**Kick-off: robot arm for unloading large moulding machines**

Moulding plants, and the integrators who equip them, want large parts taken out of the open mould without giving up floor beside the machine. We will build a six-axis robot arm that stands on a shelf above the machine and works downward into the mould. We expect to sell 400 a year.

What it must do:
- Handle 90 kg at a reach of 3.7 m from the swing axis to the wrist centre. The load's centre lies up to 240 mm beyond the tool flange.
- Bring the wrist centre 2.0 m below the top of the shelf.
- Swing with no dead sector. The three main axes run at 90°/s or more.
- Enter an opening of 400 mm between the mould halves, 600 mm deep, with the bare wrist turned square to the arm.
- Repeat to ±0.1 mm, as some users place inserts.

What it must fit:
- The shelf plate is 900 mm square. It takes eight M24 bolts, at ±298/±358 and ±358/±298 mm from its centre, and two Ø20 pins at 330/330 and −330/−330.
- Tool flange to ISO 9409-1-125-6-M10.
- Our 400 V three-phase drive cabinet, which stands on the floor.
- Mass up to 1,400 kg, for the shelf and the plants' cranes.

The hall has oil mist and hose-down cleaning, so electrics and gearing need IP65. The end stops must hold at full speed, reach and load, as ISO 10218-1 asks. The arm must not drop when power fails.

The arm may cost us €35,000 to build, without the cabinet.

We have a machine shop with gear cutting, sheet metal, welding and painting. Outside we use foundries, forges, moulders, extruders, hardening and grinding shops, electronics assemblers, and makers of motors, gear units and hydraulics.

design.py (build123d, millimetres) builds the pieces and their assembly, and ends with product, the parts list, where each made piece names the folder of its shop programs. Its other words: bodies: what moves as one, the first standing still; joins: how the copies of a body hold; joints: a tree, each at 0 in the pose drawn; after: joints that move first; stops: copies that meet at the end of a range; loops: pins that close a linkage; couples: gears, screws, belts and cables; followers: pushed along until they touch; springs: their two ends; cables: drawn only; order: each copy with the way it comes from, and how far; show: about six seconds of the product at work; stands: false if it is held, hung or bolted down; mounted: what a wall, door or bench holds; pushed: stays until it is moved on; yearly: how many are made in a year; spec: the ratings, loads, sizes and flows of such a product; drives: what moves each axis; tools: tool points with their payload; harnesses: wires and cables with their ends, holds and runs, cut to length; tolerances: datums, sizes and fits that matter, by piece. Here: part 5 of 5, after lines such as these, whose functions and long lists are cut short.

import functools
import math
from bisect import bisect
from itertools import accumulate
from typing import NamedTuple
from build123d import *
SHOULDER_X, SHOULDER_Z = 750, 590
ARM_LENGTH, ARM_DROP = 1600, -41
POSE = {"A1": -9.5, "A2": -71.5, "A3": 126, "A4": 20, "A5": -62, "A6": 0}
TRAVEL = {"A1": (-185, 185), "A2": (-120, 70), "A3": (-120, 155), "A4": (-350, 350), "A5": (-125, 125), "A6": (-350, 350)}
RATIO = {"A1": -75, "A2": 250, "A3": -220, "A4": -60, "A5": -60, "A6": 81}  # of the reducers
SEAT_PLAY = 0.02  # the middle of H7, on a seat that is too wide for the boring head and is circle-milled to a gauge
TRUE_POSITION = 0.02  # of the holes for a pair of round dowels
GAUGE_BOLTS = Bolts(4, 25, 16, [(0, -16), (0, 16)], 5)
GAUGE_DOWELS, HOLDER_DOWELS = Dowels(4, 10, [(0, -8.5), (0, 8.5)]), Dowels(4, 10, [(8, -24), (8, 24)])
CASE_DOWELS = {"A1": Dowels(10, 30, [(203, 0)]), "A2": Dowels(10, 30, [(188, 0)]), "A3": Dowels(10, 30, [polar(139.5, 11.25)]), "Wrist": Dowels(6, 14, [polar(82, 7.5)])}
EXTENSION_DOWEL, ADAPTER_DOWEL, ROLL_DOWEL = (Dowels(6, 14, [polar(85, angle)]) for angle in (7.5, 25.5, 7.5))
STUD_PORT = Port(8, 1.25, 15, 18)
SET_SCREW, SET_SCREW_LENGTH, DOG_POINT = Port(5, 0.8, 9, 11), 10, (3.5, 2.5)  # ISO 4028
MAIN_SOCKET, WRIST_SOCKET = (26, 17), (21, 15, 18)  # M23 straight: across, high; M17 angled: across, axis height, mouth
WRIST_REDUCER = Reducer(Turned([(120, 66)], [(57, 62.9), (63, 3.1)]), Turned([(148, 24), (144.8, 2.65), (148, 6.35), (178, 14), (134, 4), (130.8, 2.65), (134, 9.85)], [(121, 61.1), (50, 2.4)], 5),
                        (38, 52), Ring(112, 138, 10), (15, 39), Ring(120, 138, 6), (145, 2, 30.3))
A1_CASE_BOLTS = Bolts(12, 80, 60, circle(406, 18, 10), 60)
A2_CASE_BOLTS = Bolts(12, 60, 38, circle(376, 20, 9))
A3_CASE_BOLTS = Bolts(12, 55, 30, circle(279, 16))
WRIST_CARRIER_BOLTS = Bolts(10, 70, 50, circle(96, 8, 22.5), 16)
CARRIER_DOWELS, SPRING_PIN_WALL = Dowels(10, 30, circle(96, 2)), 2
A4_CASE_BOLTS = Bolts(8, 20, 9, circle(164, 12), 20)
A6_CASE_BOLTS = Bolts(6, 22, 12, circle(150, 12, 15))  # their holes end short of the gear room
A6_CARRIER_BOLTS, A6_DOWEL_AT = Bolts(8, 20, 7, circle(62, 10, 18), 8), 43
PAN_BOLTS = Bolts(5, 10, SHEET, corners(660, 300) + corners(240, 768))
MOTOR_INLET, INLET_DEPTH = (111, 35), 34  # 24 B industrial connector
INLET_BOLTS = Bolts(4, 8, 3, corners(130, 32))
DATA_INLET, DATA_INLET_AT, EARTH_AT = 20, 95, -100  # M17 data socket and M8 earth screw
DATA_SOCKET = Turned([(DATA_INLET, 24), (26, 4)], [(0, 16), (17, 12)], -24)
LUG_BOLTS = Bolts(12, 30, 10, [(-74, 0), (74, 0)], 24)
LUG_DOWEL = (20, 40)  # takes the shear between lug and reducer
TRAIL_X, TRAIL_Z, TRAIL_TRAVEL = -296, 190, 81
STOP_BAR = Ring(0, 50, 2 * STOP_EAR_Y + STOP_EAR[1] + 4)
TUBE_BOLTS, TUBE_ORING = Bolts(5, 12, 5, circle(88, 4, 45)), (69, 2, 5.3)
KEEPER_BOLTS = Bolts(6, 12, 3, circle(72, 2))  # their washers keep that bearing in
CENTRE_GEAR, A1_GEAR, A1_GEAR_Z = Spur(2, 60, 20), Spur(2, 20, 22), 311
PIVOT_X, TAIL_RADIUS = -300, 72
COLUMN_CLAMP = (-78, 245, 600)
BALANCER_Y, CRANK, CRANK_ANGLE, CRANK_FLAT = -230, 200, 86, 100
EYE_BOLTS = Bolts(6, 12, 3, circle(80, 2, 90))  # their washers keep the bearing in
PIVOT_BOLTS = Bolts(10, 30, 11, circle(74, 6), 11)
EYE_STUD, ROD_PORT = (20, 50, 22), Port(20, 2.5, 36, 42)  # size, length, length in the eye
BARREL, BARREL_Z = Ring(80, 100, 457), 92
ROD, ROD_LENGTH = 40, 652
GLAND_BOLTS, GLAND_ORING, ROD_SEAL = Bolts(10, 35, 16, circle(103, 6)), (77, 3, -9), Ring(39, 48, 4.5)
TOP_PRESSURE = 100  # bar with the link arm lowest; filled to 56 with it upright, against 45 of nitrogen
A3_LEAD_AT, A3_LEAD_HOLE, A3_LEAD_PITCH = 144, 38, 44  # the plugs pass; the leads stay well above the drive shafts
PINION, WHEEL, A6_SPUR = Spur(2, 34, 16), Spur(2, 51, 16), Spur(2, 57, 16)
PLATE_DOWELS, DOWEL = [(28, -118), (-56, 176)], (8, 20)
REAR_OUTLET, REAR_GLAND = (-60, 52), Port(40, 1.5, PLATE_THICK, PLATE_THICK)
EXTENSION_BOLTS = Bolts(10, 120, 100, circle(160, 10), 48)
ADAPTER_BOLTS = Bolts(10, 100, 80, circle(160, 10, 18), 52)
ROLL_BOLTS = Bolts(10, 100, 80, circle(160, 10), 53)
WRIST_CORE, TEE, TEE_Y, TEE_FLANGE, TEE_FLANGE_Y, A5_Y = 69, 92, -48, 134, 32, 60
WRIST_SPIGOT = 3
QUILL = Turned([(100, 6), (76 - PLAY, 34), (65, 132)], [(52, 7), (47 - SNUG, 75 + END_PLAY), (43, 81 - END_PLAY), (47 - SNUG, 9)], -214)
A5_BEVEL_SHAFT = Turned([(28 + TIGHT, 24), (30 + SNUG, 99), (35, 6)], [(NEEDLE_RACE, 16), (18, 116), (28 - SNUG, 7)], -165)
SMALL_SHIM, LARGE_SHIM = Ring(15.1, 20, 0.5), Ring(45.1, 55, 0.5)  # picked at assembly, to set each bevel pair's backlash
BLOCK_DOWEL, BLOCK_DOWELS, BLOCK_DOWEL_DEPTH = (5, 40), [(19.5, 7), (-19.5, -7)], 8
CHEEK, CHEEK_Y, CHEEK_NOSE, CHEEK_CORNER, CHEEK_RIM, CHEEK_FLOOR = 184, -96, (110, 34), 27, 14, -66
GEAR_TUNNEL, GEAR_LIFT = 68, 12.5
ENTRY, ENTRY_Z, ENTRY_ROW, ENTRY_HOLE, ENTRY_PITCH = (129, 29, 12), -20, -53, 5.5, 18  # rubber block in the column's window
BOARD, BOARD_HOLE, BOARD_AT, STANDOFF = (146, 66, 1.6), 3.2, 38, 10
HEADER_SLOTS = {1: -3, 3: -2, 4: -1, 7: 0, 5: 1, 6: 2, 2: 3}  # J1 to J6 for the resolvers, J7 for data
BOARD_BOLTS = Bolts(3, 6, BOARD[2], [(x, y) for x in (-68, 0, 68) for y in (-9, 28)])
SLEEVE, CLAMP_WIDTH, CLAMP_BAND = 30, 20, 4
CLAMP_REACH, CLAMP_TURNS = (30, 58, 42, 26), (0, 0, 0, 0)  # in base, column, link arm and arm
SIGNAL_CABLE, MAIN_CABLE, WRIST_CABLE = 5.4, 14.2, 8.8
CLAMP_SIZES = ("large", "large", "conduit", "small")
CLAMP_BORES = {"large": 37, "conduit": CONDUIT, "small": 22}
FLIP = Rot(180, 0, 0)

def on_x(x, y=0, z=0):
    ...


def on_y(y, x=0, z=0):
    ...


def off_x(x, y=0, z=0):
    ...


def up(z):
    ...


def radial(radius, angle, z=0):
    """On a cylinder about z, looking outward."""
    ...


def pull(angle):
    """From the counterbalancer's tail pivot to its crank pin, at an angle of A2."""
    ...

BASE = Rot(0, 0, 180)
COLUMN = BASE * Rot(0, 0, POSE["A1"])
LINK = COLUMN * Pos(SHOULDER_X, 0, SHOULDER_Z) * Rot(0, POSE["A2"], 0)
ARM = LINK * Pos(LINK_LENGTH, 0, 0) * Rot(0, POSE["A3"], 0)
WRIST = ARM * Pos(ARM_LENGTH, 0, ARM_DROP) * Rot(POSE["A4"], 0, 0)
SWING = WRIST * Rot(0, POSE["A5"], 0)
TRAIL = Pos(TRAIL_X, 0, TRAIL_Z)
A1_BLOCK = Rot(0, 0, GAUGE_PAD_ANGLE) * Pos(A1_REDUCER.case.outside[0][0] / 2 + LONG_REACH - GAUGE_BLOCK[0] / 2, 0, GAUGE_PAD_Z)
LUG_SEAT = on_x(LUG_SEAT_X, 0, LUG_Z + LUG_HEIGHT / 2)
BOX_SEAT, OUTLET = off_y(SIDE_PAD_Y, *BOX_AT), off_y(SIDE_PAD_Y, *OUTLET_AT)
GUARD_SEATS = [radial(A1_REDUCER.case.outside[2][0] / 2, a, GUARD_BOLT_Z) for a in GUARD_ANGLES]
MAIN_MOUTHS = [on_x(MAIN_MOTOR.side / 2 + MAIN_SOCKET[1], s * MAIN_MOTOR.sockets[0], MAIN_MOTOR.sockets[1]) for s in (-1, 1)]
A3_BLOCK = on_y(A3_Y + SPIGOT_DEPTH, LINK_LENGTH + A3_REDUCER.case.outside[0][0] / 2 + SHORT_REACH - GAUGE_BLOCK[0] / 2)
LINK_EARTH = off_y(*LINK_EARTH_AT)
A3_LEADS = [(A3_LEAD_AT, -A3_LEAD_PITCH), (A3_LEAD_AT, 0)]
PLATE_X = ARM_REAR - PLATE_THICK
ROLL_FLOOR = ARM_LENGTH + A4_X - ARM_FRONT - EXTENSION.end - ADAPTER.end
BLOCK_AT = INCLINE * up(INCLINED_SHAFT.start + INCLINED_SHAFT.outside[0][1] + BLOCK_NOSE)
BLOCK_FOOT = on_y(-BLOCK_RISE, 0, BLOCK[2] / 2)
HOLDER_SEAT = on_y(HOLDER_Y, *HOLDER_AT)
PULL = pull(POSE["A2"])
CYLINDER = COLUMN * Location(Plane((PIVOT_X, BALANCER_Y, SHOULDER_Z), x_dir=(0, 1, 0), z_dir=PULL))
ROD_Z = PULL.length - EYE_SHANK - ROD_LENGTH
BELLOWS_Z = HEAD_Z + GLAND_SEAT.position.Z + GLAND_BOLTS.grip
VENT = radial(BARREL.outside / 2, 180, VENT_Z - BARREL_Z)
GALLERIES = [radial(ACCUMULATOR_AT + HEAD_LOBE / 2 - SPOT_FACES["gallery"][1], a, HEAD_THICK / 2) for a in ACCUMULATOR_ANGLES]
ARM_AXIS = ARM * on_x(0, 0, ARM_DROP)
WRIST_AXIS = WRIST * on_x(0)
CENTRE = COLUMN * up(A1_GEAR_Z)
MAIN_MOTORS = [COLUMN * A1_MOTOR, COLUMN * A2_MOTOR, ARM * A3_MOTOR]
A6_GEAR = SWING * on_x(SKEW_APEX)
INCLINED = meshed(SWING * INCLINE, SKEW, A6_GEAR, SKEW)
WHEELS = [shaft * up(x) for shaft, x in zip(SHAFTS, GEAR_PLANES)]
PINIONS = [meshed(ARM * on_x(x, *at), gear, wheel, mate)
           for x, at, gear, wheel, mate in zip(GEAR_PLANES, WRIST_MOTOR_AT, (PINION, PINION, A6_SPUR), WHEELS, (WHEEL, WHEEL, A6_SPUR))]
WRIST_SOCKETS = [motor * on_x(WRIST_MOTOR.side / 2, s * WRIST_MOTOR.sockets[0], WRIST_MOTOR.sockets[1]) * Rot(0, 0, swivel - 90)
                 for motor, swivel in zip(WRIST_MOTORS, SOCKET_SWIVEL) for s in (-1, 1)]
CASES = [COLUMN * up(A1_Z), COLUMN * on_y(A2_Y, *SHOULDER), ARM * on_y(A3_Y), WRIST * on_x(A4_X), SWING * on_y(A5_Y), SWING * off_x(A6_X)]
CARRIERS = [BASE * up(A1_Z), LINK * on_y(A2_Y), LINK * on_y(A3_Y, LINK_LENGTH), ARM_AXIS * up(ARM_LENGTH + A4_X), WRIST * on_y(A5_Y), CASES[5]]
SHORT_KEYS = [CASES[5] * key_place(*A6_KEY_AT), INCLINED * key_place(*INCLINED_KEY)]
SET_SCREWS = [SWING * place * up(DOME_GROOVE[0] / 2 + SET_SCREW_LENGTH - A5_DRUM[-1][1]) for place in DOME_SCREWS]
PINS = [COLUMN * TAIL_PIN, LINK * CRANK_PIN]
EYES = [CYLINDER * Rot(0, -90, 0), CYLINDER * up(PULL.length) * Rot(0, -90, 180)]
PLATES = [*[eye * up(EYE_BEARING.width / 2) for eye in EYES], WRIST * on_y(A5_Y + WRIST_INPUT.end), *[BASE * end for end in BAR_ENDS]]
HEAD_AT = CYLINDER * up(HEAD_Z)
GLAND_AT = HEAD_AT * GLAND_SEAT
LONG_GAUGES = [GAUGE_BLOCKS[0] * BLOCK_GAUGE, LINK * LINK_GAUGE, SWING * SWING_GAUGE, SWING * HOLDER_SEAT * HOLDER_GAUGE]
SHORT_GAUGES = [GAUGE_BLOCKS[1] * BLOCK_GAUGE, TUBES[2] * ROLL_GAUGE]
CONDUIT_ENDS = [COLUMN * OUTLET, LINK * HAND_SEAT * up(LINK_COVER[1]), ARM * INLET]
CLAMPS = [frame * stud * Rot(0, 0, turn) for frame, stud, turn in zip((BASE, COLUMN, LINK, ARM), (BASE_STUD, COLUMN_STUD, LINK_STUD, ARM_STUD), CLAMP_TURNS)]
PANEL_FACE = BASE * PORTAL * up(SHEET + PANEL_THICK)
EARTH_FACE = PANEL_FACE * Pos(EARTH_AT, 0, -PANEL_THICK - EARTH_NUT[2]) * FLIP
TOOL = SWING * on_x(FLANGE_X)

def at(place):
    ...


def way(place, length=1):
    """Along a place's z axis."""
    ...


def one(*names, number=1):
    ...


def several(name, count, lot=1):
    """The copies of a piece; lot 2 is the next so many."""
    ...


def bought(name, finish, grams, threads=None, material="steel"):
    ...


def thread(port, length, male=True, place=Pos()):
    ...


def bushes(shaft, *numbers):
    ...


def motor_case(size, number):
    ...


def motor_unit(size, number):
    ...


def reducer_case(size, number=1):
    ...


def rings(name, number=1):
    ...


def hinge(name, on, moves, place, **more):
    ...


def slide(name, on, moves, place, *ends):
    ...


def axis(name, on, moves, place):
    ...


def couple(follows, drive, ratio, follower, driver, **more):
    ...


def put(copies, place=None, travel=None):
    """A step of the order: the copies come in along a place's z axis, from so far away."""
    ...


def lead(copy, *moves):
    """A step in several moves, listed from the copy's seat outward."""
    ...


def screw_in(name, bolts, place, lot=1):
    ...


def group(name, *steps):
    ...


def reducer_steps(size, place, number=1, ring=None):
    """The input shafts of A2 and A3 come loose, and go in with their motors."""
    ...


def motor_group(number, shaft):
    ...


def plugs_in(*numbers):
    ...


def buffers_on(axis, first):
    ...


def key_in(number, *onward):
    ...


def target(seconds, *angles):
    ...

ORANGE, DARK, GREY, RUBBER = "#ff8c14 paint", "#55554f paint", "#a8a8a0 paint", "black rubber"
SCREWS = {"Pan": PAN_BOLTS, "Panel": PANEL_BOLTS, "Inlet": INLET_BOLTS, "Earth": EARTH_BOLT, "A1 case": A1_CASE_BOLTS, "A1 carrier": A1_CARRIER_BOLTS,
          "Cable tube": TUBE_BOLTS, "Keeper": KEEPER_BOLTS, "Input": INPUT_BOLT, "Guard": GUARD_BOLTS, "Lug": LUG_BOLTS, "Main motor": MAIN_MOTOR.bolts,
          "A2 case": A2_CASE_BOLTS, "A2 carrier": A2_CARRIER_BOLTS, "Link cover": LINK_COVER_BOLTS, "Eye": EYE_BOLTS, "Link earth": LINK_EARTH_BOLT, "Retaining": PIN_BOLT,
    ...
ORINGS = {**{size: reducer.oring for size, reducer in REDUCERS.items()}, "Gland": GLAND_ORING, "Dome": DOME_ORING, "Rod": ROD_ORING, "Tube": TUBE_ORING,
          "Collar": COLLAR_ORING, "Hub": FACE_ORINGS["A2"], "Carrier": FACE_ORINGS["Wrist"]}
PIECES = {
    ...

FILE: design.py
    "Sleeve flange": bought("split flanged strain relief for a 30 mm bundle", "black plastic", 36, material="PA6"),
    **{f"{name} cable clamp": bought(f"hinged rubber-lined cable clamp {CLAMP_BORES[size]} on an M8 stud", "zinc steel", 70, thread(STUD_PORT, 12))
       for name, size in zip(("Base", "Column", "Link", "Arm"), CLAMP_SIZES)},
    "Cable gland": bought("split cable gland M40x1.5 with slit insert for six cables", "black plastic", 42, thread(REAR_GLAND, 10), "PA6"),
    "Cable entry": bought("slit multiple grommet for seven cables of 5 to 6 mm", RUBBER, 90, material="rubber EPDM"),
    **{f"{name} grommet": bought(f"slit grommet for a {cable} mm cable in a {A3_LEAD_HOLE} mm hole", RUBBER, 12, material="rubber EPDM")
       for name, cable in (("Signal", SIGNAL_CABLE), ("Power", MAIN_CABLE))},
    "Standoff": bought("hexagon spacer M3x10, male-female", "brass", 2, thread(BOARD_BOLTS, 6) + thread(BOARD_BOLTS, 7, False, up(STANDOFF)), "brass"),
    "Key": bought("DIN 6885 parallel key A 4x4x18", "steel", 2.2),
    "Short key": bought("DIN 6885 parallel key A 4x4x14", "steel", 1.7),
    **{name: bought("DIN 7349 heavy washer 6", "steel", 4.6) for name in ("Gear washer", "Eye washer", "Keeper washer")},
    **{f"{name} shim": bought(f"DIN 988 shim ring {round(shim.bore)}x{shim.outside}, 0.3 to 0.7 thick", "steel", grams)
       for name, shim, grams in (("Small", SMALL_SHIM, 0.5), ("Large", LARGE_SHIM, 3))},
    "Wheel shim": bought("bearing shim ring 31x37, 0.5 to 1.5 thick in steps of 0.05", "steel", 2.5),
    "Pinion circlip": {**bought("circlip without lugs for shafts, SW 35", "blackened steel", 3, material="spring steel"), "flexible": True},
    "Fork circlip": {**bought("circlip without lugs for shafts, SW 70", "blackened steel", 6, material="spring steel"), "flexible": True},
    "Steady circlip": {**bought("circlip without lugs for bores, SB 58", "blackened steel", 4.8, material="spring steel"), "flexible": True},
    "Sealing washer": bought("DIN 7603 copper ring A 8x14x1", "copper", 0.9, material="copper"),
    "Eye stud": bought("stud M{}x{}, class 10.9".format(*EYE_STUD), "blackened steel", 105, thread(ROD_PORT, EYE_STUD[1])),
    "Lug dowel": bought("hardened dowel pin ISO 8734 {}x{}".format(*LUG_DOWEL), "steel", 98),
    **{name: {"bought": "ISO2338 {}x{}".format(*size)} for name, size in (
        ("Dowel", DOWEL), ("Block dowel", BLOCK_DOWEL), ("Gauge dowel", GAUGE_DOWELS), ("Holder dowel", HOLDER_DOWELS))},
    **{f"{name} dowel": bought("hardened diamond locating pin {}x{}, p6 shank, f7 head".format(*size), "steel", grams) for name, size, grams in (
        ("Case", CASE_DOWELS["A1"], 15), ("Collar", CASE_DOWELS["Wrist"], 2.6), ("Tube", ROLL_DOWEL, 2.6), ("Plate", DOWEL, 6.6), ("Flange", DOWEL, 6.6))},
    "Carrier dowel": bought("heavy-duty slotted spring pin ISO 8752 {}x{}".format(*CARRIER_DOWELS), "blackened steel", 11, material="spring steel"),
    "Set screw": bought("ISO 4028 set screw with dog point M5x10", "blackened steel", 1.1, thread(SET_SCREW, SET_SCREW_LENGTH - DOG_POINT[1])),
    "Earth nut": {"bought": "ISO4032 M8"},
    **{f"{name} O-ring": {"bought": "ORING {}x{}".format(*ring), "material": "rubber FKM"} for name, ring in ORINGS.items()},
    **{f"{name} screw": {"bought": f"ISO4762 M{bolts.size}x{bolts.length}"} for name, bolts in SCREWS.items()},
}


def all_screws(*names, lot=1):
    return [copy for name in names for copy in several(f"{name} screw", SCREWS[name], lot)]


BODIES = {
    "base": one("Base frame"),
    "column": [*one("Rotating column", "A1 O-ring", "Cable tube seal", "A1 pinion seal", "A1 pinion bearing", "Drum guard", "Stop lug", "Lug dowel", "A2 O-ring",
                    "A2 input seal", "Pivot pin", "Eye bearing inner", "Retaining plate", "Resolver box", "Resolver board", "Resolver box lid", "Conduit flange",
                    "Column cable clamp", "Cable entry", "Box gasket", "Seat gasket"), *several("Case dowel", 2),
               *reducer_case("A1"), *reducer_case("A2"), *motor_case("Main", 1), *motor_case("Main", 2),
               *all_screws("A1 case", "Keeper", "Lug", "A2 case", "Pivot", "Retaining", "Box", "Board", "Box lid", "Conduit"), *several("Guard screw", 3),
               *several("Main motor screw", 8), *several("Oil plug", 4), *several("Keeper washer", 2), *several("Standoff", BOARD_BOLTS)],
    "link": [*one("Link arm", "A2 reducer carrier", "A3 reducer carrier", "Link cable clamp", "Cable guide", "Short cartridge"),
             *several("Link cover", 2), *several("Gauge dowel", 2, 2),
             *one("Pivot pin", "Eye bearing inner", "Retaining plate", "Gauge block", "Long cartridge", number=2), *several("Hub O-ring", 2),
             *several("A2 buffer", 2), *several("A2 buffer cap", 2), *several("Buffer screw", 2),
             *all_screws("A2 carrier", "A3 carrier", "Link cover", "Link earth"), *all_screws("Pivot", "Retaining", "Conduit", "Gauge block", lot=2)],
    "arm": [*one("Arm housing", "A3 O-ring", "A3 input seal", "Motor plate", "A4 wheel bearing outer", "A6 wheel bearing outer", "Shaft steady", "Steady bearing outer",
                 "Steady circlip", "Wheel shim", "Arm extension", "Wrist adapter", "Roll housing", "Wrist reducer carrier", "Arm cable clamp",
                 "Sleeve flange", "Cable gland", "Carrier O-ring", "Signal grommet", "Power grommet"), "Case dowel-3", *several("Tube dowel", 3), *several("Carrier dowel", 2),
            "Short cartridge-2", *reducer_case("A3"), *motor_case("Main", 3), *(c for k in (1, 2, 3) for c in motor_case("Wrist", k)),
            *all_screws("A3 case", "Motor plate", "Sunk plate", "Extension", "Adapter", "Roll housing", "Wrist carrier"), *all_screws("Main motor", "Conduit", lot=3),
            *several("Wrist motor screw", 12), *one("Dowel", "Plate dowel"), *several("A4 shaft seal", 2), *several("Pinion bearing outer", 3),
            *several("A3 buffer", 2), *several("A3 buffer cap", 2), *several("Buffer screw", 2, 2),
            *(c for lot in (3, 4, 5) for c in several("Oil plug", 2, lot))],
    "wrist": [*one("Wrist body", "Collar O-ring", "Wrist quill", "Quill seal", "Wrist trunnion", "Cross seal", "Fork bearing inner", "Fork circlip"), *reducer_case("Wrist"),
              *one("Wrist reducer carrier", "Carrier O-ring", number=2), *several("Quill bearing outer", 2), *several("Cross bearing outer", 2), *several("Oil plug", 2, 6),
              *all_screws("A4 case", "Quill", "Trunnion"), *all_screws("Wrist carrier", lot=2), "Collar dowel-1", *several("Carrier dowel", 2, 2)],
    "swing": [*one("Swing housing", "Fork bearing outer", "Fork seal", "Pillow block", "Dome cover", "Dome O-ring", "Side gasket", "Side cover", "Gauge holder", "A6 O-ring"),
              "Wrist O-ring-1", *reducer_case("Wrist", 2), *reducer_case("A6"), *several("Inclined bearing outer", 2), *several("Set screw", 3), *several("Block dowel", 2),
              *several("Holder dowel", 2), *several("Long cartridge", 2, 2), *several("Oil plug", 2, 7), *all_screws("A5 case", "Pillow block", "Side cover", "Holder", "A6 case")],
    "flange": [*one("Tool flange", "A6 reducer carrier", "Flange dowel"), *all_screws("A6 carrier")],
    "trailing stop": one("Trailing stop"),
    "cylinder": [*one("Cylinder barrel", "Cylinder cap", "Cylinder head", "Balancer eye", "Eye bearing outer", "Tail screw", "Breather", "Rod gland", "Gland O-ring",
                      "Rod seal", "Rod guide band", "Bellows", "Gallery plug", "Pressure gauge", "Fill valve", "Relief valve"), *several("Accumulator", 2),
                 *several("Eye washer", 2), *all_screws("Gland", "Eye")],
    "rod": [*one("Piston rod", "Piston", "Piston seal", "Piston guide band", "Piston screw", "Rod O-ring", "Eye stud"), *one("Balancer eye", "Eye bearing outer", number=2),
            *several("Eye washer", 2, 2), *all_screws("Eye", lot=2)],
    "A1 input": one("A1 reducer input"),
    "A1 rotor": one("Main motor rotor", "A1 pinion", "Input screw", "Sealing washer"),
    "A2 rotor": ["Main motor rotor-2", "A2 reducer input-1", "Input screw-2", "Sealing washer-2"],
    "A3 rotor": ["Main motor rotor-3", "A3 reducer input-1", "Input screw-3", "Sealing washer-3"],
    "A4 shaft": [*one("A4 drive shaft", "A4 wheel", "A4 wheel bearing inner", "A5 wheel bearing outer", "Steady bearing inner", "Wrist reducer input"),
                 *bushes("A5", 1, 2), *several("A5 shaft seal", 2), *several("Key", 2)],
    "A5 shaft": [*one("A5 drive shaft", "A5 wheel", "A5 wheel bearing inner", "A5 coupling", "A5 bevel shaft", "Nose bearing outer"), "A6 wheel bearing outer-2",
                 *bushes("A6", 1, 2), *several("A6 shaft seal", 3), *several("Quill bearing inner", 2), *several("Key", 2, 2), "Key-7"],
    "A6 shaft": [*one("A6 drive shaft", "A6 wheel", "A6 coupling", "A6 bevel shaft", "Nose bearing inner"), *several("A6 wheel bearing inner", 2), *several("Key", 2, 3), "Key-9"],
    "A5 input": ["A5 bevel gear-1", "Wrist reducer input-2", "Key-8", "Large shim-1", "Retaining plate-3", "Retaining screw-3"],
    "cross shaft": [*one("Cross shaft", "Cross spacer", "Cross gear", "Gear washer", "Gear screw"), *several("Cross bearing inner", 2), *several("Small shim", 2), "Key-10"],
    "inclined shaft": [*one("Inclined shaft", "Inclined spacer", "Inclined gear"), *one("Gear washer", "Gear screw", number=2), *several("Inclined bearing inner", 2), "Short key-2"],
    "A6 input": [*one("A6 reducer input", "A6 bevel gear", "Short key"), *one("Gear washer", "Gear screw", "Small shim", number=3)],
    "A4 rotor": [*one("Wrist motor rotor", "A4 pinion", "Pinion bearing inner", "Pinion circlip"), *several("Wrist motor bearing", 2)],
    "A5 rotor": ["A5 pinion-1", *one("Wrist motor rotor", "Pinion bearing inner", "Pinion circlip", number=2), "Wrist motor bearing-4"],
    "A6 rotor": ["A6 pinion-1", *one("Wrist motor rotor", "Pinion bearing inner", "Pinion circlip", number=3)],
    "needle cage": one("Needle cage"),
    "A5 motor cage": ["Wrist motor bearing-3"],
    "A6 motor front cage": ["Wrist motor bearing-5"],
    "A6 motor rear cage": ["Wrist motor bearing-6"],
}
PRESSED = {
    "Stop bar-1": several("A1 buffer", 2),
    **{f"{axis} buffer-{k}": [f"{axis} buffer cap-{k}"] for axis in ("A2", "A3") for k in (1, 2)},
    "Base frame-1": several("Gauge dowel", 2),
    "A1 reducer case-1": one("Lug dowel", "Case dowel"),
    **{f"A{k} reducer case-1": [f"Case dowel-{k}"] for k in (2, 3)},
    "Wrist reducer case-1": one("Collar dowel"),
    **{f"Wrist reducer carrier-{k}": several("Carrier dowel", 2, k) for k in (1, 2)},
    "Arm extension-1": ["Tube dowel-2"],
    "Wrist adapter-1": ["Tube dowel-3"],
    "Rotating column-1": one("Cable tube seal", "A1 pinion seal", "A1 pinion bearing", "A2 input seal", "Pivot pin", "Cable entry"),
    "Link arm-1": ["Pivot pin-2", *several("Gauge dowel", 2, 2)],
    "Arm housing-1": one("A3 input seal", "A4 shaft seal", "A4 wheel bearing outer", "Signal grommet", "Power grommet", "Tube dowel", "Dowel", "Plate dowel"),
    "Motor plate-1": one("A6 wheel bearing outer") + several("Pinion bearing outer", 3),
    **{f"A{k + 3} pinion-1": [f"Pinion bearing inner-{k}"] for k in (1, 2, 3)},
    "Shaft steady-1": one("Steady bearing outer"),
    "Roll housing-1": ["A4 shaft seal-2"],
    "Wrist quill-1": [*several("Quill bearing outer", 2), "Quill seal-1"],
    "Wrist trunnion-1": several("Cross bearing outer", 2) + one("Fork bearing inner", "Cross seal"),
    "Swing housing-1": one("Fork bearing outer", "Fork seal") + several("Block dowel", 2) + several("Holder dowel", 2),
    "A6 reducer carrier-1": one("Flange dowel"),
    "Pillow block-1": several("Inclined bearing outer", 2),
    "Balancer eye-1": ["Eye bearing outer-1"],
    "Balancer eye-2": ["Eye bearing outer-2"],
    "Rod gland-1": one("Bellows"),
    "A4 wheel-1": one("A4 wheel bearing inner", "A5 wheel bearing outer", "A4 drive shaft"),
    "A4 drive shaft-1": several("A5 bush jacket", 2) + several("A5 shaft seal", 2),
    "A5 wheel-1": ["A5 wheel bearing inner-1", "A5 drive shaft-1"],
    "A5 drive shaft-1": several("A6 bush jacket", 2) + several("A6 shaft seal", 2),
    "A5 bevel shaft-1": [*several("Quill bearing inner", 2), *one("Nose bearing outer", "A5 coupling"), "A6 shaft seal-3"],
    "A6 wheel-1": several("A6 wheel bearing inner", 2),
    "A6 bevel shaft-1": one("Nose bearing inner", "A6 coupling"),
    "Cross shaft-1": several("Cross bearing inner", 2) + one("Cross spacer"),
    "Inclined shaft-1": several("Inclined bearing inner", 2),
}
JOINS = [*[[copy, seat_in, "press"] for seat_in, copies in PRESSED.items() for copy in copies],
         *[[f"Pinion circlip-{k}", f"A{k + 3} pinion-1", "snap"] for k in (1, 2, 3)], ["Steady circlip-1", "Shaft steady-1", "snap"],
         ["Fork circlip-1", "Wrist trunnion-1", "snap"],
         ["Housing lid-1", "Connection housing-1", "weld"], ["Panel bracket-1", "Connector panel-1", "weld"],
         ["Cylinder head-1", "Cylinder barrel-1", "weld"], ["Cylinder cap-1", "Cylinder barrel-1", "weld"]]

PULLS = [pull(angle) for angle in range(TRAVEL["A2"][0], TRAVEL["A2"][1] + 1)]
STROKES = [p.length - PULL.length for p in PULLS]
TILTS = [math.degrees(math.atan2(PULL.Z, PULL.X) - math.atan2(p.Z, p.X)) for p in PULLS]
JOINTS = [
    axis("A1", "base", "column", CASES[0]),
    axis("A2", "column", "link", LINK * on_y(0)),
    axis("A3", "link", "arm", ARM * on_y(0)),
    axis("A4", "arm", "wrist", CASES[3]),
    axis("A5", "wrist", "swing", WRIST * on_y(0)),
    axis("A6", "swing", "flange", TOOL),
    slide("trailing stop", "base", "trailing stop", BASE * TRAIL * on_y(0), -TRAIL_TRAVEL, TRAIL_TRAVEL),
    hinge("balancer", "column", "cylinder", COLUMN * on_y(BALANCER_Y, PIVOT_X, SHOULDER_Z), range=[min(TILTS), max(TILTS)]),
    slide("balancer rod", "cylinder", "rod", GLAND_AT, min(STROKES), max(STROKES)),
    *[hinge(name, on, name, place) for name, on, place in (
        ("A1 input", "column", CENTRE), ("A1 rotor", "column", MAIN_MOTORS[0]), ("A2 rotor", "column", MAIN_MOTORS[1]), ("A3 rotor", "arm", MAIN_MOTORS[2]),
        ("A4 shaft", "arm", WHEELS[0]), ("A4 rotor", "arm", PINIONS[0]),
        ("A5 input", "wrist", CARRIERS[4]), ("A5 shaft", "wrist", WRIST_AXIS * up(QUILL.end)),
        ("A6 input", "swing", A6_GEAR), ("inclined shaft", "swing", SWING * BLOCK_AT), ("cross shaft", "swing", SWING * on_y(CHEEK_FLOOR)),
        # The drives of A5 and A6 pass through the axes before them, whose turns they add to their own.
        ("needle cage", "wrist", WRIST_AXIS * up(A5_BEVEL_SHAFT.start)), ("A6 shaft", "needle cage", WRIST_AXIS * up(A5_BEVEL_SHAFT.start)),
        ("A5 motor cage", "arm", PINIONS[1]), ("A5 rotor", "A5 motor cage", PINIONS[1]),
        ("A6 motor front cage", "arm", PINIONS[2]), ("A6 motor rear cage", "A6 motor front cage", PINIONS[2]), ("A6 rotor", "A6 motor rear cage", PINIONS[2]))],
]
SPUR_RATIO = -WHEEL.teeth / PINION.teeth
COUPLES = [
    couple("A1 input", "A1", RATIO["A1"], "A1 reducer input-1", "A1 reducer carrier-1", unit=True),
    couple("A1 rotor", "A1 input", -CENTRE_GEAR.teeth / A1_GEAR.teeth, "A1 pinion-1", "A1 reducer input-1"),
    couple("A2 rotor", "A2", RATIO["A2"], "A2 reducer input-1", "A2 reducer carrier-1", unit=True),
    couple("A3 rotor", "A3", RATIO["A3"], "A3 reducer input-1", "A3 reducer carrier-1", unit=True),
    couple("A4 shaft", "A4", RATIO["A4"], "Wrist reducer input-1", "Wrist reducer case-1", unit=True),
    couple("A4 rotor", "A4 shaft", SPUR_RATIO, "A4 pinion-1", "A4 wheel-1"),
    couple("A5 input", "A5", RATIO["A5"], "Wrist reducer input-2", "Wrist reducer case-2", unit=True),
    couple("A5 shaft", "A5 input", 1, "A5 bevel shaft-1", "A5 bevel gear-1"),
    couple("A5 motor cage", "A4", SPUR_RATIO, "A5 pinion-1", "A5 wheel-1"),
    couple("A5 rotor", "A5 shaft", SPUR_RATIO, "A5 pinion-1", "A5 wheel-1"),
    couple("A6 input", "A6", RATIO["A6"], "A6 reducer input-1", "A6 reducer carrier-1", unit=True),
    couple("inclined shaft", "A6 input", -1, "Inclined shaft-1", "A6 bevel gear-1"),
    couple("cross shaft", "inclined shaft", -1, "Cross gear-1", "Inclined gear-1"),
    couple("needle cage", "A5", -1, "A6 bevel shaft-1", "Cross shaft-1"),
    couple("A6 shaft", "cross shaft", -1, "A6 bevel shaft-1", "Cross shaft-1"),
    couple("A6 motor front cage", "A4", -1, "A6 pinion-1", "A6 wheel-1"),
    couple("A6 motor rear cage", "needle cage", -1, "A6 pinion-1", "A6 wheel-1"),
    couple("A6 rotor", "A6 shaft", -1, "A6 pinion-1", "A6 wheel-1"),
]
# Axis, motor, rated and peak torque at the joint, degrees a second
# Weight and payload ask up to 8070 Nm of A2. The counterbalancer's gas leaves 3200 Nm of it to the drive, but is not listed as a force
# A1 is held to 95, as its crush sleeve would have only 4% to spare at 105
DRIVES = [("A1", "Main", 1, 3900, 9800, 95), ("A2", "Main", 2, 5600, 16000, 107), ("A3", "Main", 3, 3700, 9300, 114),
          ("A4", "Wrist", 1, 600, 1500, 290), ("A5", "Wrist", 2, 600, 1500, 260), ("A6", "Wrist", 3, 410, 900, 285)]
PASSES = {"A5": {"with": "A4"}, "A6": {"with": "A4"}}  # the A6 motor turns with A5 too

UP, SIDE = Pos(), COLUMN * on_y(0)
BEND, NOSE = SWING * on_y(0), SWING * on_x(0)
ORDER = [
    group("base", put("Base frame-1"), put(["Trailing stop-1", *several("A1 buffer", 2)], UP, 100), put(several("Crush sleeve", 2), UP, 100),
          put("Stop bar-1", PLATES[4], STOP_BAR.width + 20),
          *[put(copy, PLATES[k + 2], 40) for k in (1, 2) for copy in (f"Stop plate-{k}", f"Retaining screw-{k + 3}")],
          put(several("Gauge dowel", 2), UP, 20), put("Gauge block-1", UP, 30), screw_in("Gauge block screw", GAUGE_BOLTS, UP)),
    group("cable tube", put("Cable tube-1"), put("Tube O-ring-1", UP, 175)),

    group("A1 reducer", *reducer_steps("A1", UP), put("Case dowel-1", UP, 30), put("@cable tube", UP, -180), screw_in("Cable tube screw", TUBE_BOLTS, FLIP),
          put("Drum guard-1", UP, 100), *[put(f"Guard screw-{k + 1}", COLUMN * place, 20) for k, place in enumerate(GUARD_SEATS)],
          *[put(copy, COLUMN * LUG_SEAT, 90) for copy in one("Lug dowel", "Stop lug")], screw_in("Lug screw", LUG_BOLTS, COLUMN * LUG_SEAT), *plugs_in(2)),
    # Built upside down, as both bolt rings go in from below
    group("turret", put("Rotating column-1"), put(one("Cable tube seal", "A1 pinion seal"), UP, -60), put("A1 pinion bearing-1", UP, -60),
          put(several("Keeper washer", 2), UP, -30), screw_in("Keeper screw", KEEPER_BOLTS, FLIP), put("@A1 reducer", UP, -80),
          screw_in("A1 case screw", A1_CASE_BOLTS, FLIP), put("@base", UP, -100), put(all_screws("A1 carrier"), UP, -270),
          put("Base pan-1", UP, -40), screw_in("Pan screw", PAN_BOLTS, FLIP)),
    put("@turret"),
    put("Oil plug-1", UP, 400), put("Long cartridge-1", LONG_GAUGES[0], 60),
    lead("Column cable clamp-1", (SIDE, 20), (COLUMN * on_x(0), -COLUMN_CLAMP[1]), (UP, 250)),
    *[motor_group(k, shaft) for k, shaft in enumerate(one("A1 pinion", "A2 reducer input", "A3 reducer input"), 1)],
    put("@A1 motor", UP, 500), put(all_screws("Main motor"), UP, 320),
    put("A2 input seal-1", SIDE, 220),
    group("A2 reducer", *reducer_steps("A2", SIDE), put("Case dowel-2", SIDE, 90), *plugs_in(3, 4)),
    put("@A2 reducer", SIDE, -220), screw_in("A2 case screw", A2_CASE_BOLTS, SIDE * FLIP),
    put("@A2 motor", SIDE, 400), put(all_screws("Main motor", lot=2), SIDE, 300), put("Hub O-ring-1", SIDE, -60),
    put("Pivot pin-1", SIDE, -150), screw_in("Pivot screw", PIVOT_BOLTS, PINS[0]),
    group("link arm", put("Link arm-1"), put("Pivot pin-2", SIDE, -240), screw_in("Pivot screw", PIVOT_BOLTS, PINS[1], 2),
          *buffers_on("A2", 1),
          put(several("Gauge dowel", 2, 2), SIDE, 20), put("Gauge block-2", SIDE, 30), screw_in("Gauge block screw", GAUGE_BOLTS, SIDE, 2),
          lead("Link cable clamp-1", (SIDE, 20), (LINK * on_x(0), -400))),
    put("@link arm", SIDE, -140), put(all_screws("A2 carrier") + ["Long cartridge-2"], SIDE, -260),

    group("A3 reducer", *reducer_steps("A3", SIDE), put("Case dowel-3", SIDE, 70), *plugs_in(5, 6)),
    group("A6 shaft", put("A6 drive shaft-1"), key_in(5)),
    group("A6 wheel", put("A6 wheel-1"), put(rings("A6 wheel bearing"), ARM_AXIS, -20), put(rings("A6 wheel bearing", 2), ARM_AXIS, 20)),
    group("A5 shaft", put("A5 drive shaft-1"), key_in(3), put(bushes("A6", 1), ARM_AXIS, -560), put(bushes("A6", 2), ARM_AXIS, 560),
          put("A6 shaft seal-1", ARM_AXIS, -20), put("A6 shaft seal-2", ARM_AXIS, 20), put("A5 wheel-1", ARM_AXIS, -40), put(rings("A5 wheel bearing"), ARM_AXIS, ARM_LENGTH)),
    group("A4 shaft", put("A4 drive shaft-1"), key_in(1), put(bushes("A5", 1), ARM_AXIS, -560), put(bushes("A5", 2), ARM_AXIS, 560),
          put("A5 shaft seal-1", ARM_AXIS, -20), put("A5 shaft seal-2", ARM_AXIS, 20), put("A4 wheel-1", ARM_AXIS, -40), put(rings("A4 wheel bearing"), ARM_AXIS, ARM_LENGTH)),
    # The plate goes on without its motors, so that each pinion can be turned into mesh, and later each shaft into its hub
    group("wrist drive", put("Motor plate-1"), *plugs_in(7, 8), put("Wheel shim-1", ARM_AXIS, 20), put("@A6 wheel", ARM_AXIS, 30),
          *[step for k in (3, 2, 1) for step in (put(rings("Pinion bearing", k), ARM_AXIS, -30), put(f"A{k + 3} pinion-1", ARM_AXIS, 90))],
          put(several("Pinion circlip", 3), ARM_AXIS, -20)),
    group("arm", put("Arm housing-1"), put("A3 input seal-1", SIDE, -140), put("A4 shaft seal-1", ARM_AXIS, -110),
          put("@A3 reducer", SIDE, -280), screw_in("A3 case screw", A3_CASE_BOLTS, SIDE * FLIP),
          *buffers_on("A3", 3),
          lead("Arm cable clamp-1", (SIDE, 20), (ARM, -15), (SIDE, 150)), put("Hub O-ring-2", SIDE, -60),
          *[put(f"@A{k} shaft", ARM_AXIS, -ARM_LENGTH - 20) for k in (4, 5, 6)],
          put(one("Dowel", "Plate dowel"), ARM_AXIS, -20), put("@wrist drive", ARM_AXIS, -80), put(all_screws("Motor plate", "Sunk plate"), ARM_AXIS, -60)),
    put("@arm", SIDE, 120), put(all_screws("A3 carrier"), SIDE, -190), put("Short cartridge-1", SHORT_GAUGES[0], 30),

    key_in(6), key_in(4),
    group("steady", put("Shaft steady-1"), put(rings("Steady bearing"), ARM_AXIS, 20), put("Steady circlip-1", ARM_AXIS, 20)),
    put("@steady", ARM_AXIS, 510),
    put("Tube dowel-1", ARM_AXIS, 20), put("Arm extension-1", ARM_AXIS, 500), screw_in("Extension screw", EXTENSION_BOLTS, ARM_AXIS),
    put("Tube dowel-2", ARM_AXIS, 20), put("Wrist adapter-1", ARM_AXIS, 350), screw_in("Adapter screw", ADAPTER_BOLTS, ARM_AXIS),
    group("roll housing", put("Roll housing-1"), put("A4 shaft seal-2", ARM_AXIS, -20), *plugs_in(9, 10)),
    put("Tube dowel-3", ARM_AXIS, 20), put("@roll housing", ARM_AXIS, 220), screw_in("Roll housing screw", ROLL_BOLTS, ARM_AXIS), key_in(2, (ARM_AXIS, 110)),
    group("A4 reducer", *reducer_steps("Wrist", ARM_AXIS, ring="Collar"), put(["Carrier O-ring-1", *several("Carrier dowel", 2)], ARM_AXIS, -20),
          put("Collar dowel-1", ARM_AXIS, 30)),
    put("@A4 reducer", ARM_AXIS, 120), screw_in("Wrist carrier screw", WRIST_CARRIER_BOLTS, ARM_AXIS), put("Short cartridge-2", SHORT_GAUGES[1], 30),

    group("quill", put("Wrist quill-1"), put(rings("Quill bearing"), ARM_AXIS, 20), put("A5 bevel shaft-1", ARM_AXIS, 140), put(rings("Quill bearing", 2), ARM_AXIS, -100),
          put(rings("Nose bearing"), ARM_AXIS, 30), put("A6 bevel shaft-1", ARM_AXIS, 190), put("A6 shaft seal-3", ARM_AXIS, -80), put("Needle cage-1", ARM_AXIS, -80),
          key_in(9, (ARM_AXIS, -60)), put("A6 coupling-1", ARM_AXIS, -60), key_in(7, (ARM_AXIS, -90)), put("A5 coupling-1", ARM_AXIS, -90),
          put("Quill seal-1", ARM_AXIS, -40)),
    group("trunnion", put("Wrist trunnion-1"), put("Cross seal-1", BEND, 30), put(rings("Cross bearing"), BEND, 20), put("Small shim-1", BEND, 20), put("Cross shaft-1", BEND, 80),
          put("Cross spacer-1", BEND, -60), put(rings("Cross bearing", 2), BEND, -60)),
    group("A5 gear", put("A5 bevel gear-1"), put("Large shim-1", BEND, 80), key_in(8)),
    group("A5 reducer", *reducer_steps("Wrist", BEND * FLIP, 2), put(["Carrier O-ring-2", *several("Carrier dowel", 2, 2)], BEND, -20), put("@A5 gear", BEND, -80),
          put("Retaining plate-3", BEND, 20), put("Retaining screw-3", BEND, 40)),
    group("inclined shaft", put("Pillow block-1"), put(rings("Inclined bearing"), INCLINED, 20), put("Inclined shaft-1", INCLINED, 90),
          put("Inclined spacer-1", INCLINED, -70), put(rings("Inclined bearing", 2), INCLINED, -70), put("Short key-2", SHORT_KEYS[1], 30), put("Inclined gear-1", INCLINED, -60),
          put("Gear washer-2", INCLINED, -20), put("Gear screw-2", INCLINED, -30)),
    group("A6 reducer", *reducer_steps("A6", CASES[5]), put("Flange dowel-1", NOSE, 20), put("Small shim-3", NOSE, -30), put("Short key-1", SHORT_KEYS[0], 20),
          put("A6 bevel gear-1", NOSE, -30), put("Gear washer-3", NOSE, -20), put("Gear screw-3", NOSE, -30)),
    group("dome", put("Dome cover-1"), put("Dome O-ring-1", BEND, -20)),
    group("wrist", put("Wrist body-1"), *plugs_in(11, 12),
          lead("Swing housing-1", (BEND, 3.5), (NOSE, 250)), put("@trunnion", BEND, -100), put(all_screws("Trunnion"), BEND, -80),
          put("Fork seal-1", BEND, -60), put(rings("Fork bearing"), BEND, -60), put("Fork circlip-1", BEND, -60),
          put("@quill", ARM_AXIS, -260), put(all_screws("Quill"), ARM_AXIS, -70),
          put("Small shim-2", BEND, -50), key_in(10, (BEND, -40)), put("Cross gear-1", BEND, -50), put("Gear washer-1", BEND, -20), put("Gear screw-1", BEND, -30),
          put("@A5 reducer", BEND, 120), screw_in("Wrist carrier screw", WRIST_CARRIER_BOLTS, BEND, 2), put(all_screws("A5 case"), BEND, 70),
          put("@A6 reducer", NOSE, 120), screw_in("A6 case screw", A6_CASE_BOLTS, NOSE), put("Tool flange-1", NOSE, 30), screw_in("A6 carrier screw", A6_CARRIER_BOLTS, NOSE),
          lead("@inclined shaft", (BEND, -GEAR_LIFT * math.sqrt(2)), (INCLINED, -200)),
          *[put(copies, SWING * BLOCK_AT * BLOCK_FOOT, 70) for copies in (several("Block dowel", 2), all_screws("Pillow block"))],
          put("@dome", BEND, 60), *[put(f"Set screw-{k}", SET_SCREWS[k - 1], 20) for k in (1, 2, 3)],
          put("Side gasket-1", BEND, -60), put("Side cover-1", BEND, -60), put(all_screws("Side cover"), BEND, -60),
          put(several("Holder dowel", 2), BEND, 80), put("Gauge holder-1", BEND, 80), put(all_screws("Holder"), BEND, 80),
          *[put(f"Long cartridge-{k}", LONG_GAUGES[k - 1], 40) for k in (3, 4)], *plugs_in(13, 14)),
    put("@wrist", ARM_AXIS, 90),
    *[lead(copy, (ARM_AXIS, 35), (WRIST_AXIS * radial(0, math.degrees(math.atan2(y, x))), 120)) for copy, (x, y) in zip(all_screws("A4 case"), A4_CASE_BOLTS.spots)],

    group("piston", put("Piston-1"), put(one("Piston seal", "Rod O-ring"), CYLINDER, 30), put("Piston guide band-1", CYLINDER, -30)),
    group("gland", put("Rod gland-1"), put("Rod seal-1", CYLINDER, 40), put(one("Gland O-ring", "Rod guide band"), CYLINDER, -20)),
    group("rod", put("Piston rod-1"), put("@gland", CYLINDER, -ROD_LENGTH), put("@piston", CYLINDER, -20), put("Piston screw-1", CYLINDER, -70), put("Eye stud-1", CYLINDER, 40)),
    *[group(f"eye {k}", put(f"Balancer eye-{k}"), put(rings("Eye bearing", k), EYES[k - 1], 50),
            put(several("Eye washer", 2, k), EYES[k - 1], 20), screw_in("Eye screw", EYE_BOLTS, EYES[k - 1], k)) for k in (1, 2)],
    group("cylinder", put("Cylinder barrel-1"), put("Cylinder head-1", CYLINDER, 20), put("Cylinder cap-1", CYLINDER, -20)),
    group("counterbalancer", put("@cylinder"), put("@eye 1", CYLINDER, -40), put("Tail screw-1", CYLINDER, 580),
          put("@rod", CYLINDER, 520), screw_in("Gland screw", GLAND_BOLTS, CYLINDER), put("Bellows-1", CYLINDER, 220),
          put("@eye 2", CYLINDER, 40), put(several("Accumulator", 2), CYLINDER, -30),
          put("Breather-1", CYLINDER * VENT, 20), put("Gallery plug-1", HEAD_AT * GALLERIES[0], 20), put("Pressure gauge-1", HEAD_AT * GALLERIES[1], 20),
          put(one("Fill valve", "Relief valve"), CYLINDER, 20)),

    group("hood", put("Connection housing-1"), put("Housing lid-1", UP, 40)),
    group("panel", put("Connector panel-1"), put("Panel bracket-1", PANEL_FACE, -20), put("Base cable clamp-1", UP, -20),
          put(one("Motor inlet", "Data inlet", "Earth screw"), PANEL_FACE, 50), screw_in("Inlet screw", INLET_BOLTS, PANEL_FACE),
          put(one("Data inlet nut", "Earth nut"), PANEL_FACE, -40), put("Earth nut-2", PANEL_FACE, -40)),
    *[step for k in (3, 2, 1) for step in (put(motor_unit("Wrist", k), ARM_AXIS, -320), put(all_screws("Wrist motor", lot=k), ARM_AXIS, -280))],
    put("@hood", PANEL_FACE, 240), put("@panel", PANEL_FACE, 240),
    # The finished cable set comes with the panel. It is drawn in and clamped while the hand holes under the link cover and the A3 motor are open.
    put(all_screws("Panel"), PANEL_FACE, 70), put("Link earth screw-1", SIDE, -140),
    *[lead(f"Link cover-{k}", (SIDE, -10), (LINK * on_x(0), side * 60)) for k, side in ((1, 1), (2, -1))], put(all_screws("Link cover"), SIDE, -50),
    put(one("Conduit flange", "Cable guide", "Sleeve flange"), SIDE, -40), put(several("Conduit screw", 6), SIDE, -50),
    put("Cable gland-1", ARM_AXIS, -30), put(one("Signal grommet", "Power grommet"), SIDE, 40),
    put("@A3 motor", SIDE, 300), put(all_screws("Main motor", lot=3), SIDE, 300),
    # The plugged leads hang out of the column's open window. The slit entry closes round them outside and is pushed home; gasket and box pass over the plugs.
    put("Cable entry-1", SIDE, -60), put("Seat gasket-1", SIDE, -150),
    put("Resolver box-1", SIDE, -150), put(all_screws("Box") + several("Standoff", BOARD_BOLTS), SIDE, -170),
    put("Resolver board-1", SIDE, -150), put(all_screws("Board"), SIDE, -150),
    put("Box gasket-1", SIDE, -60), put("Resolver box lid-1", SIDE, -60), put(all_screws("Box lid"), SIDE, -70),
    put("@counterbalancer", SIDE, -300), put(several("Retaining plate", 2), SIDE, -180), put(several("Retaining screw", 2), SIDE, -200),
]


def via(frame, *points):
    return [at(frame * Pos(*point)) for point in points]


def plug(on, kind, place, **more):
    return {"on": on, "by": kind, "at": at(place), "out": way(place), **more}


def hold(place, by=None):
    return {**({"by": by} if by else {}), "at": at(place), "along": way(place)}


def sleeved(*run, cover="braid"):
    return {"via": list(run), "cover": cover}


def motor_cable(k):
    """The phases and the brake pair end in the motor's module of X30, the earth core on its earth bar."""
    size, pair, d, amps = (4, 1, MAIN_CABLE, 14) if k <= 3 else (1, 0.5, WRIST_CABLE, 6)
    first = MODULE_PINS * (k - 1)
    cores = [(f"U{k}", first + 1, "black", amps), (f"V{k}", first + 2, "brown", amps), ("PE", 6 * MODULE_PINS + k, "green-yellow", 0),
             (f"BRAKE{k}+", first + 4, f"red {pair} mm2", 1), (f"BRAKE{k}-", first + 5, f"blue {pair} mm2", 1), (f"W{k}", first + 3, "grey", amps)]
    return {"kind": f"4x{size} + 2x{pair} screened robot cable, the brake pair in a screen of its own", "d": d, "from": "X30", "to": f"XM{k}",
            "cores": [[net, str(contact), str(pin), colour, load] for pin, (net, contact, colour, load) in enumerate(cores, 1)]}


def signal_cable(start, end, *pairs):
    """Each pair is two pins with their nets. The screen's drain wire takes the ninth pin."""
    colours = (("white", "brown"), ("green", "yellow"), ("grey", "pink"), ("blue", "red"))
    return {"kind": "8x0.14 screened robot cable, twisted pairs", "d": SIGNAL_CABLE, "from": start, "to": end,
            "cores": [[net, str(pin), str(pin), colour, 0.1] for pair, twist in zip(pairs, colours) for (pin, net), colour in zip(pair.items(), twist)]
            + [["SCREEN", "9", "9", "black", 0]]}


MODULE_PINS = 5
ENDS = {
    "X30": plug("Connector panel-1", "heavy-duty 38", PANEL_FACE * up(-INLET_DEPTH) * FLIP, drawn="Motor inlet-1", amps=40),
    "X31": plug("Connector panel-1", "M17 12", PANEL_FACE * Pos(DATA_INLET_AT, 0, DATA_SOCKET.start) * FLIP, drawn="Data inlet-1"),
    "PE": plug("Earth screw-1", "ring M8", EARTH_FACE * on_x(0), row=way(EARTH_FACE), after="Earth nut-1"),
    "PE2": plug("Link earth screw-1", "ring M6", LINK * LINK_EARTH * off_x(0), row=way(LINK * LINK_EARTH)),
    **{f"J{k}": {"board": "Resolver board-1", "ref": f"J{k}", "keyed": "numbered sleeves", "after": "Board screw-1"} for k in range(1, 8)},
    **{f"{name}{k}": plug(f"Main motor housing-{k}", kind, motor * mouth, **({"exit": way(motor, -1)} if k == 3 else {}))
       for k, motor in enumerate(MAIN_MOTORS, 1) for name, kind, mouth in zip(("XP", "XM"), ("M23 12", "M23 6"), MAIN_MOUTHS)},
    **{f"{('XP', 'XM')[n % 2]}{4 + n // 2}": plug(f"Wrist motor socket-{n + 1}", ("M17 12", "M17 6")[n % 2], socket * on_x(WRIST_SOCKET[2], 0, WRIST_SOCKET[1]),
                                                keyed="numbered sleeves") for n, socket in enumerate(WRIST_SOCKETS)},
}
HOLDS = {
    **{name.lower(): hold(place * on_x(0, 0, reach), f"{name} cable clamp-1") for name, place, reach in zip(("Base", "Column", "Link", "Arm"), CLAMPS, CLAMP_REACH)},
    **{name: hold(place * up(CLAMP_WIDTH / 2), by) for name, place, by in zip(("outlet", "inlet"), CONDUIT_ENDS[::2], one("Conduit flange", "Sleeve flange"))},
    **{f"entry {k}": hold(COLUMN * BOX_SEAT * Pos(slot * ENTRY_PITCH, ENTRY_ROW, ENTRY_Z), "Cable entry-1") for k, slot in HEADER_SLOTS.items()},
    "fork": hold(COLUMN * on_y(60, 385, 604)),
    "gland": hold(ARM * off_x(PLATE_X - 5, *REAR_OUTLET), "Cable gland-1"),
}
RUNS = [
    ["X30", 146, "base"], ["X31", 190, "base"], ["PE", 120, "X30"],
    # A1 twists the bundle through the hollow reducer, after one turn round the base
    sleeved("base", 1750, *via(BASE, (-40, -45, 70), (90, -120, 62), (215, -50, 60), (200, 90, 66), (80, 112, 88), (12, 45, 140), (0, 5, 230)),
             *via(COLUMN, (0, -10, 388), (10, -40, 455), (45, -60, 525), (120, -48, 585)), "column"),
    sleeved("column", 172, "fork"),
    *[[f"J{k}", 80, f"entry {k}", 165 + 5 * max(slot, 0), "fork"] for k, slot in HEADER_SLOTS.items()],
    ["fork", 225, "XM1"], ["fork", 220, "XP1"], ["fork", 240, "XM2"], ["fork", 245, "XP2"],
    sleeved("fork", 540, *via(COLUMN, (392, 130, 590), (402, 155, 530), (406, 100, 466), (403, 0, 460)), "outlet"),
    # A2 bends it in a loop into the link arm's open end
    sleeved("outlet", 860, *via(COLUMN, (410, -220, 464), (480, -330, 495), (620, -380, 525), (740, -350, 590)), "link", cover="conduit 36"),
    ["link", 215, *via(LINK, (125, -330, -25), (112, -365, -25), (140, -388, -5)), "PE2"],
    # A3 twists it over the whole length of the link arm and the loop, as it turns in the guide on the axis. It is clamped untwisted at mid-travel: 61 degrees a metre
    sleeved("link", 2250, *via(LINK, (600, -272, 0), (1150, -266, 0), (1280, -272, 0), (1342, -322, 0), (1350, -368, 0)),
            *via(ARM, (0, -485, 35), (95, -555, 145), (240, -470, 145), (290, -285, 65)), "inlet", cover="sleeve"),
    *[["inlet", 405, *via(ARM, (235, -5, 32 - y / 2)), *via(MAIN_MOTORS[2], (x, y, -12)), end] for end, (x, y) in zip(("XP3", "XM3"), A3_LEADS)],
    sleeved("inlet", 350, "arm", 230, "gland"),
    ["gland", 140, "XP4"], ["gland", 135, "XM4"], ["gland", 195, "XP5"], ["gland", 205, "XM5"], ["gland", 170, "XP6"], ["gland", 160, "XM6"],
]


def dowel_pair(face, dowels, register=0, above=False):
    """The joint face is datum A, and its register or else the first hole datum B; both holes are reamed true to them."""
    mouths = dowels.mouths(face, above=above)
    holes = [mouth * Pos(dowels.size / 2, 0, -dowels.depth / 2) for mouth in mouths]
    return {"datums": [at(mouths[0] * Pos(0, dowels.size)), at(face * Pos(0, register / 2, WRIST_SPIGOT / 2) if register else holes[0])],
            "features": [{"at": at(hole), "size": "H7", "position": TRUE_POSITION} for hole in holes]}


CARRIER_REGISTER = WRIST_REDUCER.carrier.outside[0][0]
TOLERANCES = {"Roll housing": dowel_pair(up(ROLL_FLOOR), CARRIER_DOWELS, CARRIER_REGISTER),
              "Wrist body": dowel_pair(on_y(A5_Y), CARRIER_DOWELS, CARRIER_REGISTER + SEAT_PLAY),
              "Swing housing": dowel_pair(HOLDER_SEAT, HOLDER_DOWELS), "Gauge holder": dowel_pair(Pos(), HOLDER_DOWELS, above=True),
              "Base frame": dowel_pair(A1_BLOCK, GAUGE_DOWELS), "Link arm": dowel_pair(A3_BLOCK, GAUGE_DOWELS),
              "Gauge block": dowel_pair(Pos(), GAUGE_DOWELS, above=True)}

product = {
    "name": "Shelf-mounted six-axis robot, 90 kg at 3.7 m",
    "yearly": 400,
    "pieces": PIECES,
    "bodies": BODIES,
    "joins": JOINS,
    "tolerances": TOLERANCES,
    "joints": JOINTS,
    "stops": [{"joint": "trailing stop", "at": side * TRAIL_TRAVEL, "between": ["Trailing stop-1", buffer]} for side, buffer in zip((-1, 1), several("A1 buffer", 2))],
    "loops": [{"between": ["rod", "link"], "at": at(EYES[1]), "axis": way(SIDE)}],
    "couples": COUPLES,
    "followers": [{"joint": "trailing stop", "between": ["Trailing stop-1", "Stop lug-1"], "pushed": True}],
    # The bellows only stretches with the rod and carries no load
    "springs": [{"copy": "Bellows-1", "from": ["cylinder", at(CYLINDER * up(BELLOWS_Z))], "to": ["rod", at(CYLINDER * up(ROD_Z + ROD_LENGTH))]}],
    "drives": [{"joint": name, "by": one(f"{size} motor stator", f"{size} motor rotor", number=number), "rated": rated, "peak": peak, "speed": speed, "brake": True,
                **PASSES.get(name, {})} for name, size, number, rated, peak, speed in DRIVES],
    "tools": [{"on": "Tool flange-1", "at": at(TOOL), "payload_kg": 90}],
    # The cabinet holds the drives, the brake outputs and the two-channel stop circuit, which cuts the drives and drops the brakes.
    # Motors: 3 x 400 V from the drive modules through X30; 14 A (55 A peak) each to XM1-XM3, 6 A (25 A peak) each to XM4-XM6.
    # Brakes: 24 V, 1 A each, from the cabinet's brake outputs through X30, on two cores of each motor cable.
    # Resolver board: 24 V, 0.2 A, fused 0.5 A, and its RS-422 link, through X31 to J7.
    # Resolvers and winding sensors: 8 kHz excitation and 3.3 V from the board, J1-J6 to XP1-XP6.
    # Earth: from the frame of X30 to the panel's M8 stud, to the link arm, and through each motor cable.
    # The screens are clamped all round in the metal shells of the motors' plugs, X30 and X31. At the board their drain wires go to the box, through a spacer.
    # The used contacts of X30 are numbered in turn: three of 40 A and two of 10 A in each module, then 31 to 38 on the frame's earth bar
    "harnesses": [{"name": "Cable set", "after": "@panel", "ends": ENDS, "holds": HOLDS, "runs": RUNS,
                   "wires": [["PE", "PE.1", "X30.37", "6 mm2 green-yellow flex"], ["PE", "X30.38", "PE2.1", "4 mm2 green-yellow flex"]],
                   "cables": [*[motor_cable(k) for k in range(1, 7)],
                              *[signal_cable(f"J{k}", f"XP{k}", {1: "EXC+", 2: "EXC-"}, {5: f"SIN{k}+", 10: f"SIN{k}-"}, {3: f"COS{k}+", 8: f"COS{k}-"}, {6: f"TEMP{k}", 7: "GND"})
                                for k in range(1, 7)],
                              signal_cable("X31", "J7", {1: "+24V", 2: "GND"}, {3: "TX+", 8: "TX-"}, {6: "+24V", 7: "GND"}, {5: "RX+", 10: "RX-"})]}],
    "order": ORDER,
    "show": [target(1.0, 0, -50, 78, 0, 62, 0), target(0.6, 0, -38, 78, 0, 50, 0), target(0.9, 0, -88, 82, 0, 96, 90),
             target(1.9, 110, -70, 45, 120, 45, 200), target(0.9, 120, -48, 88, 0, 50, 120), target(2.2, *POSE.values())],
    "stands": False,
    "mounted": ["Base frame-1"],
    # IP65 is that of the motors, gear rooms, resolver box and plugs. Base and column are open wells that drain, and hold no bare live part.
    "spec": {"grams": 1200000, "volts": 400, "ip": 65, "mates": [["Tool flange-1", "PCD 125"]],
             "loads": [{"in": "Cylinder barrel-1", "bar": TOP_PRESSURE},
                       {"on": "Pivot pin-1", "newtons": round(TOP_PRESSURE * math.pi / 40 * (BARREL.bore ** 2 - ROD ** 2)), "way": way(CYLINDER), "at": at(EYES[0])}]},
}
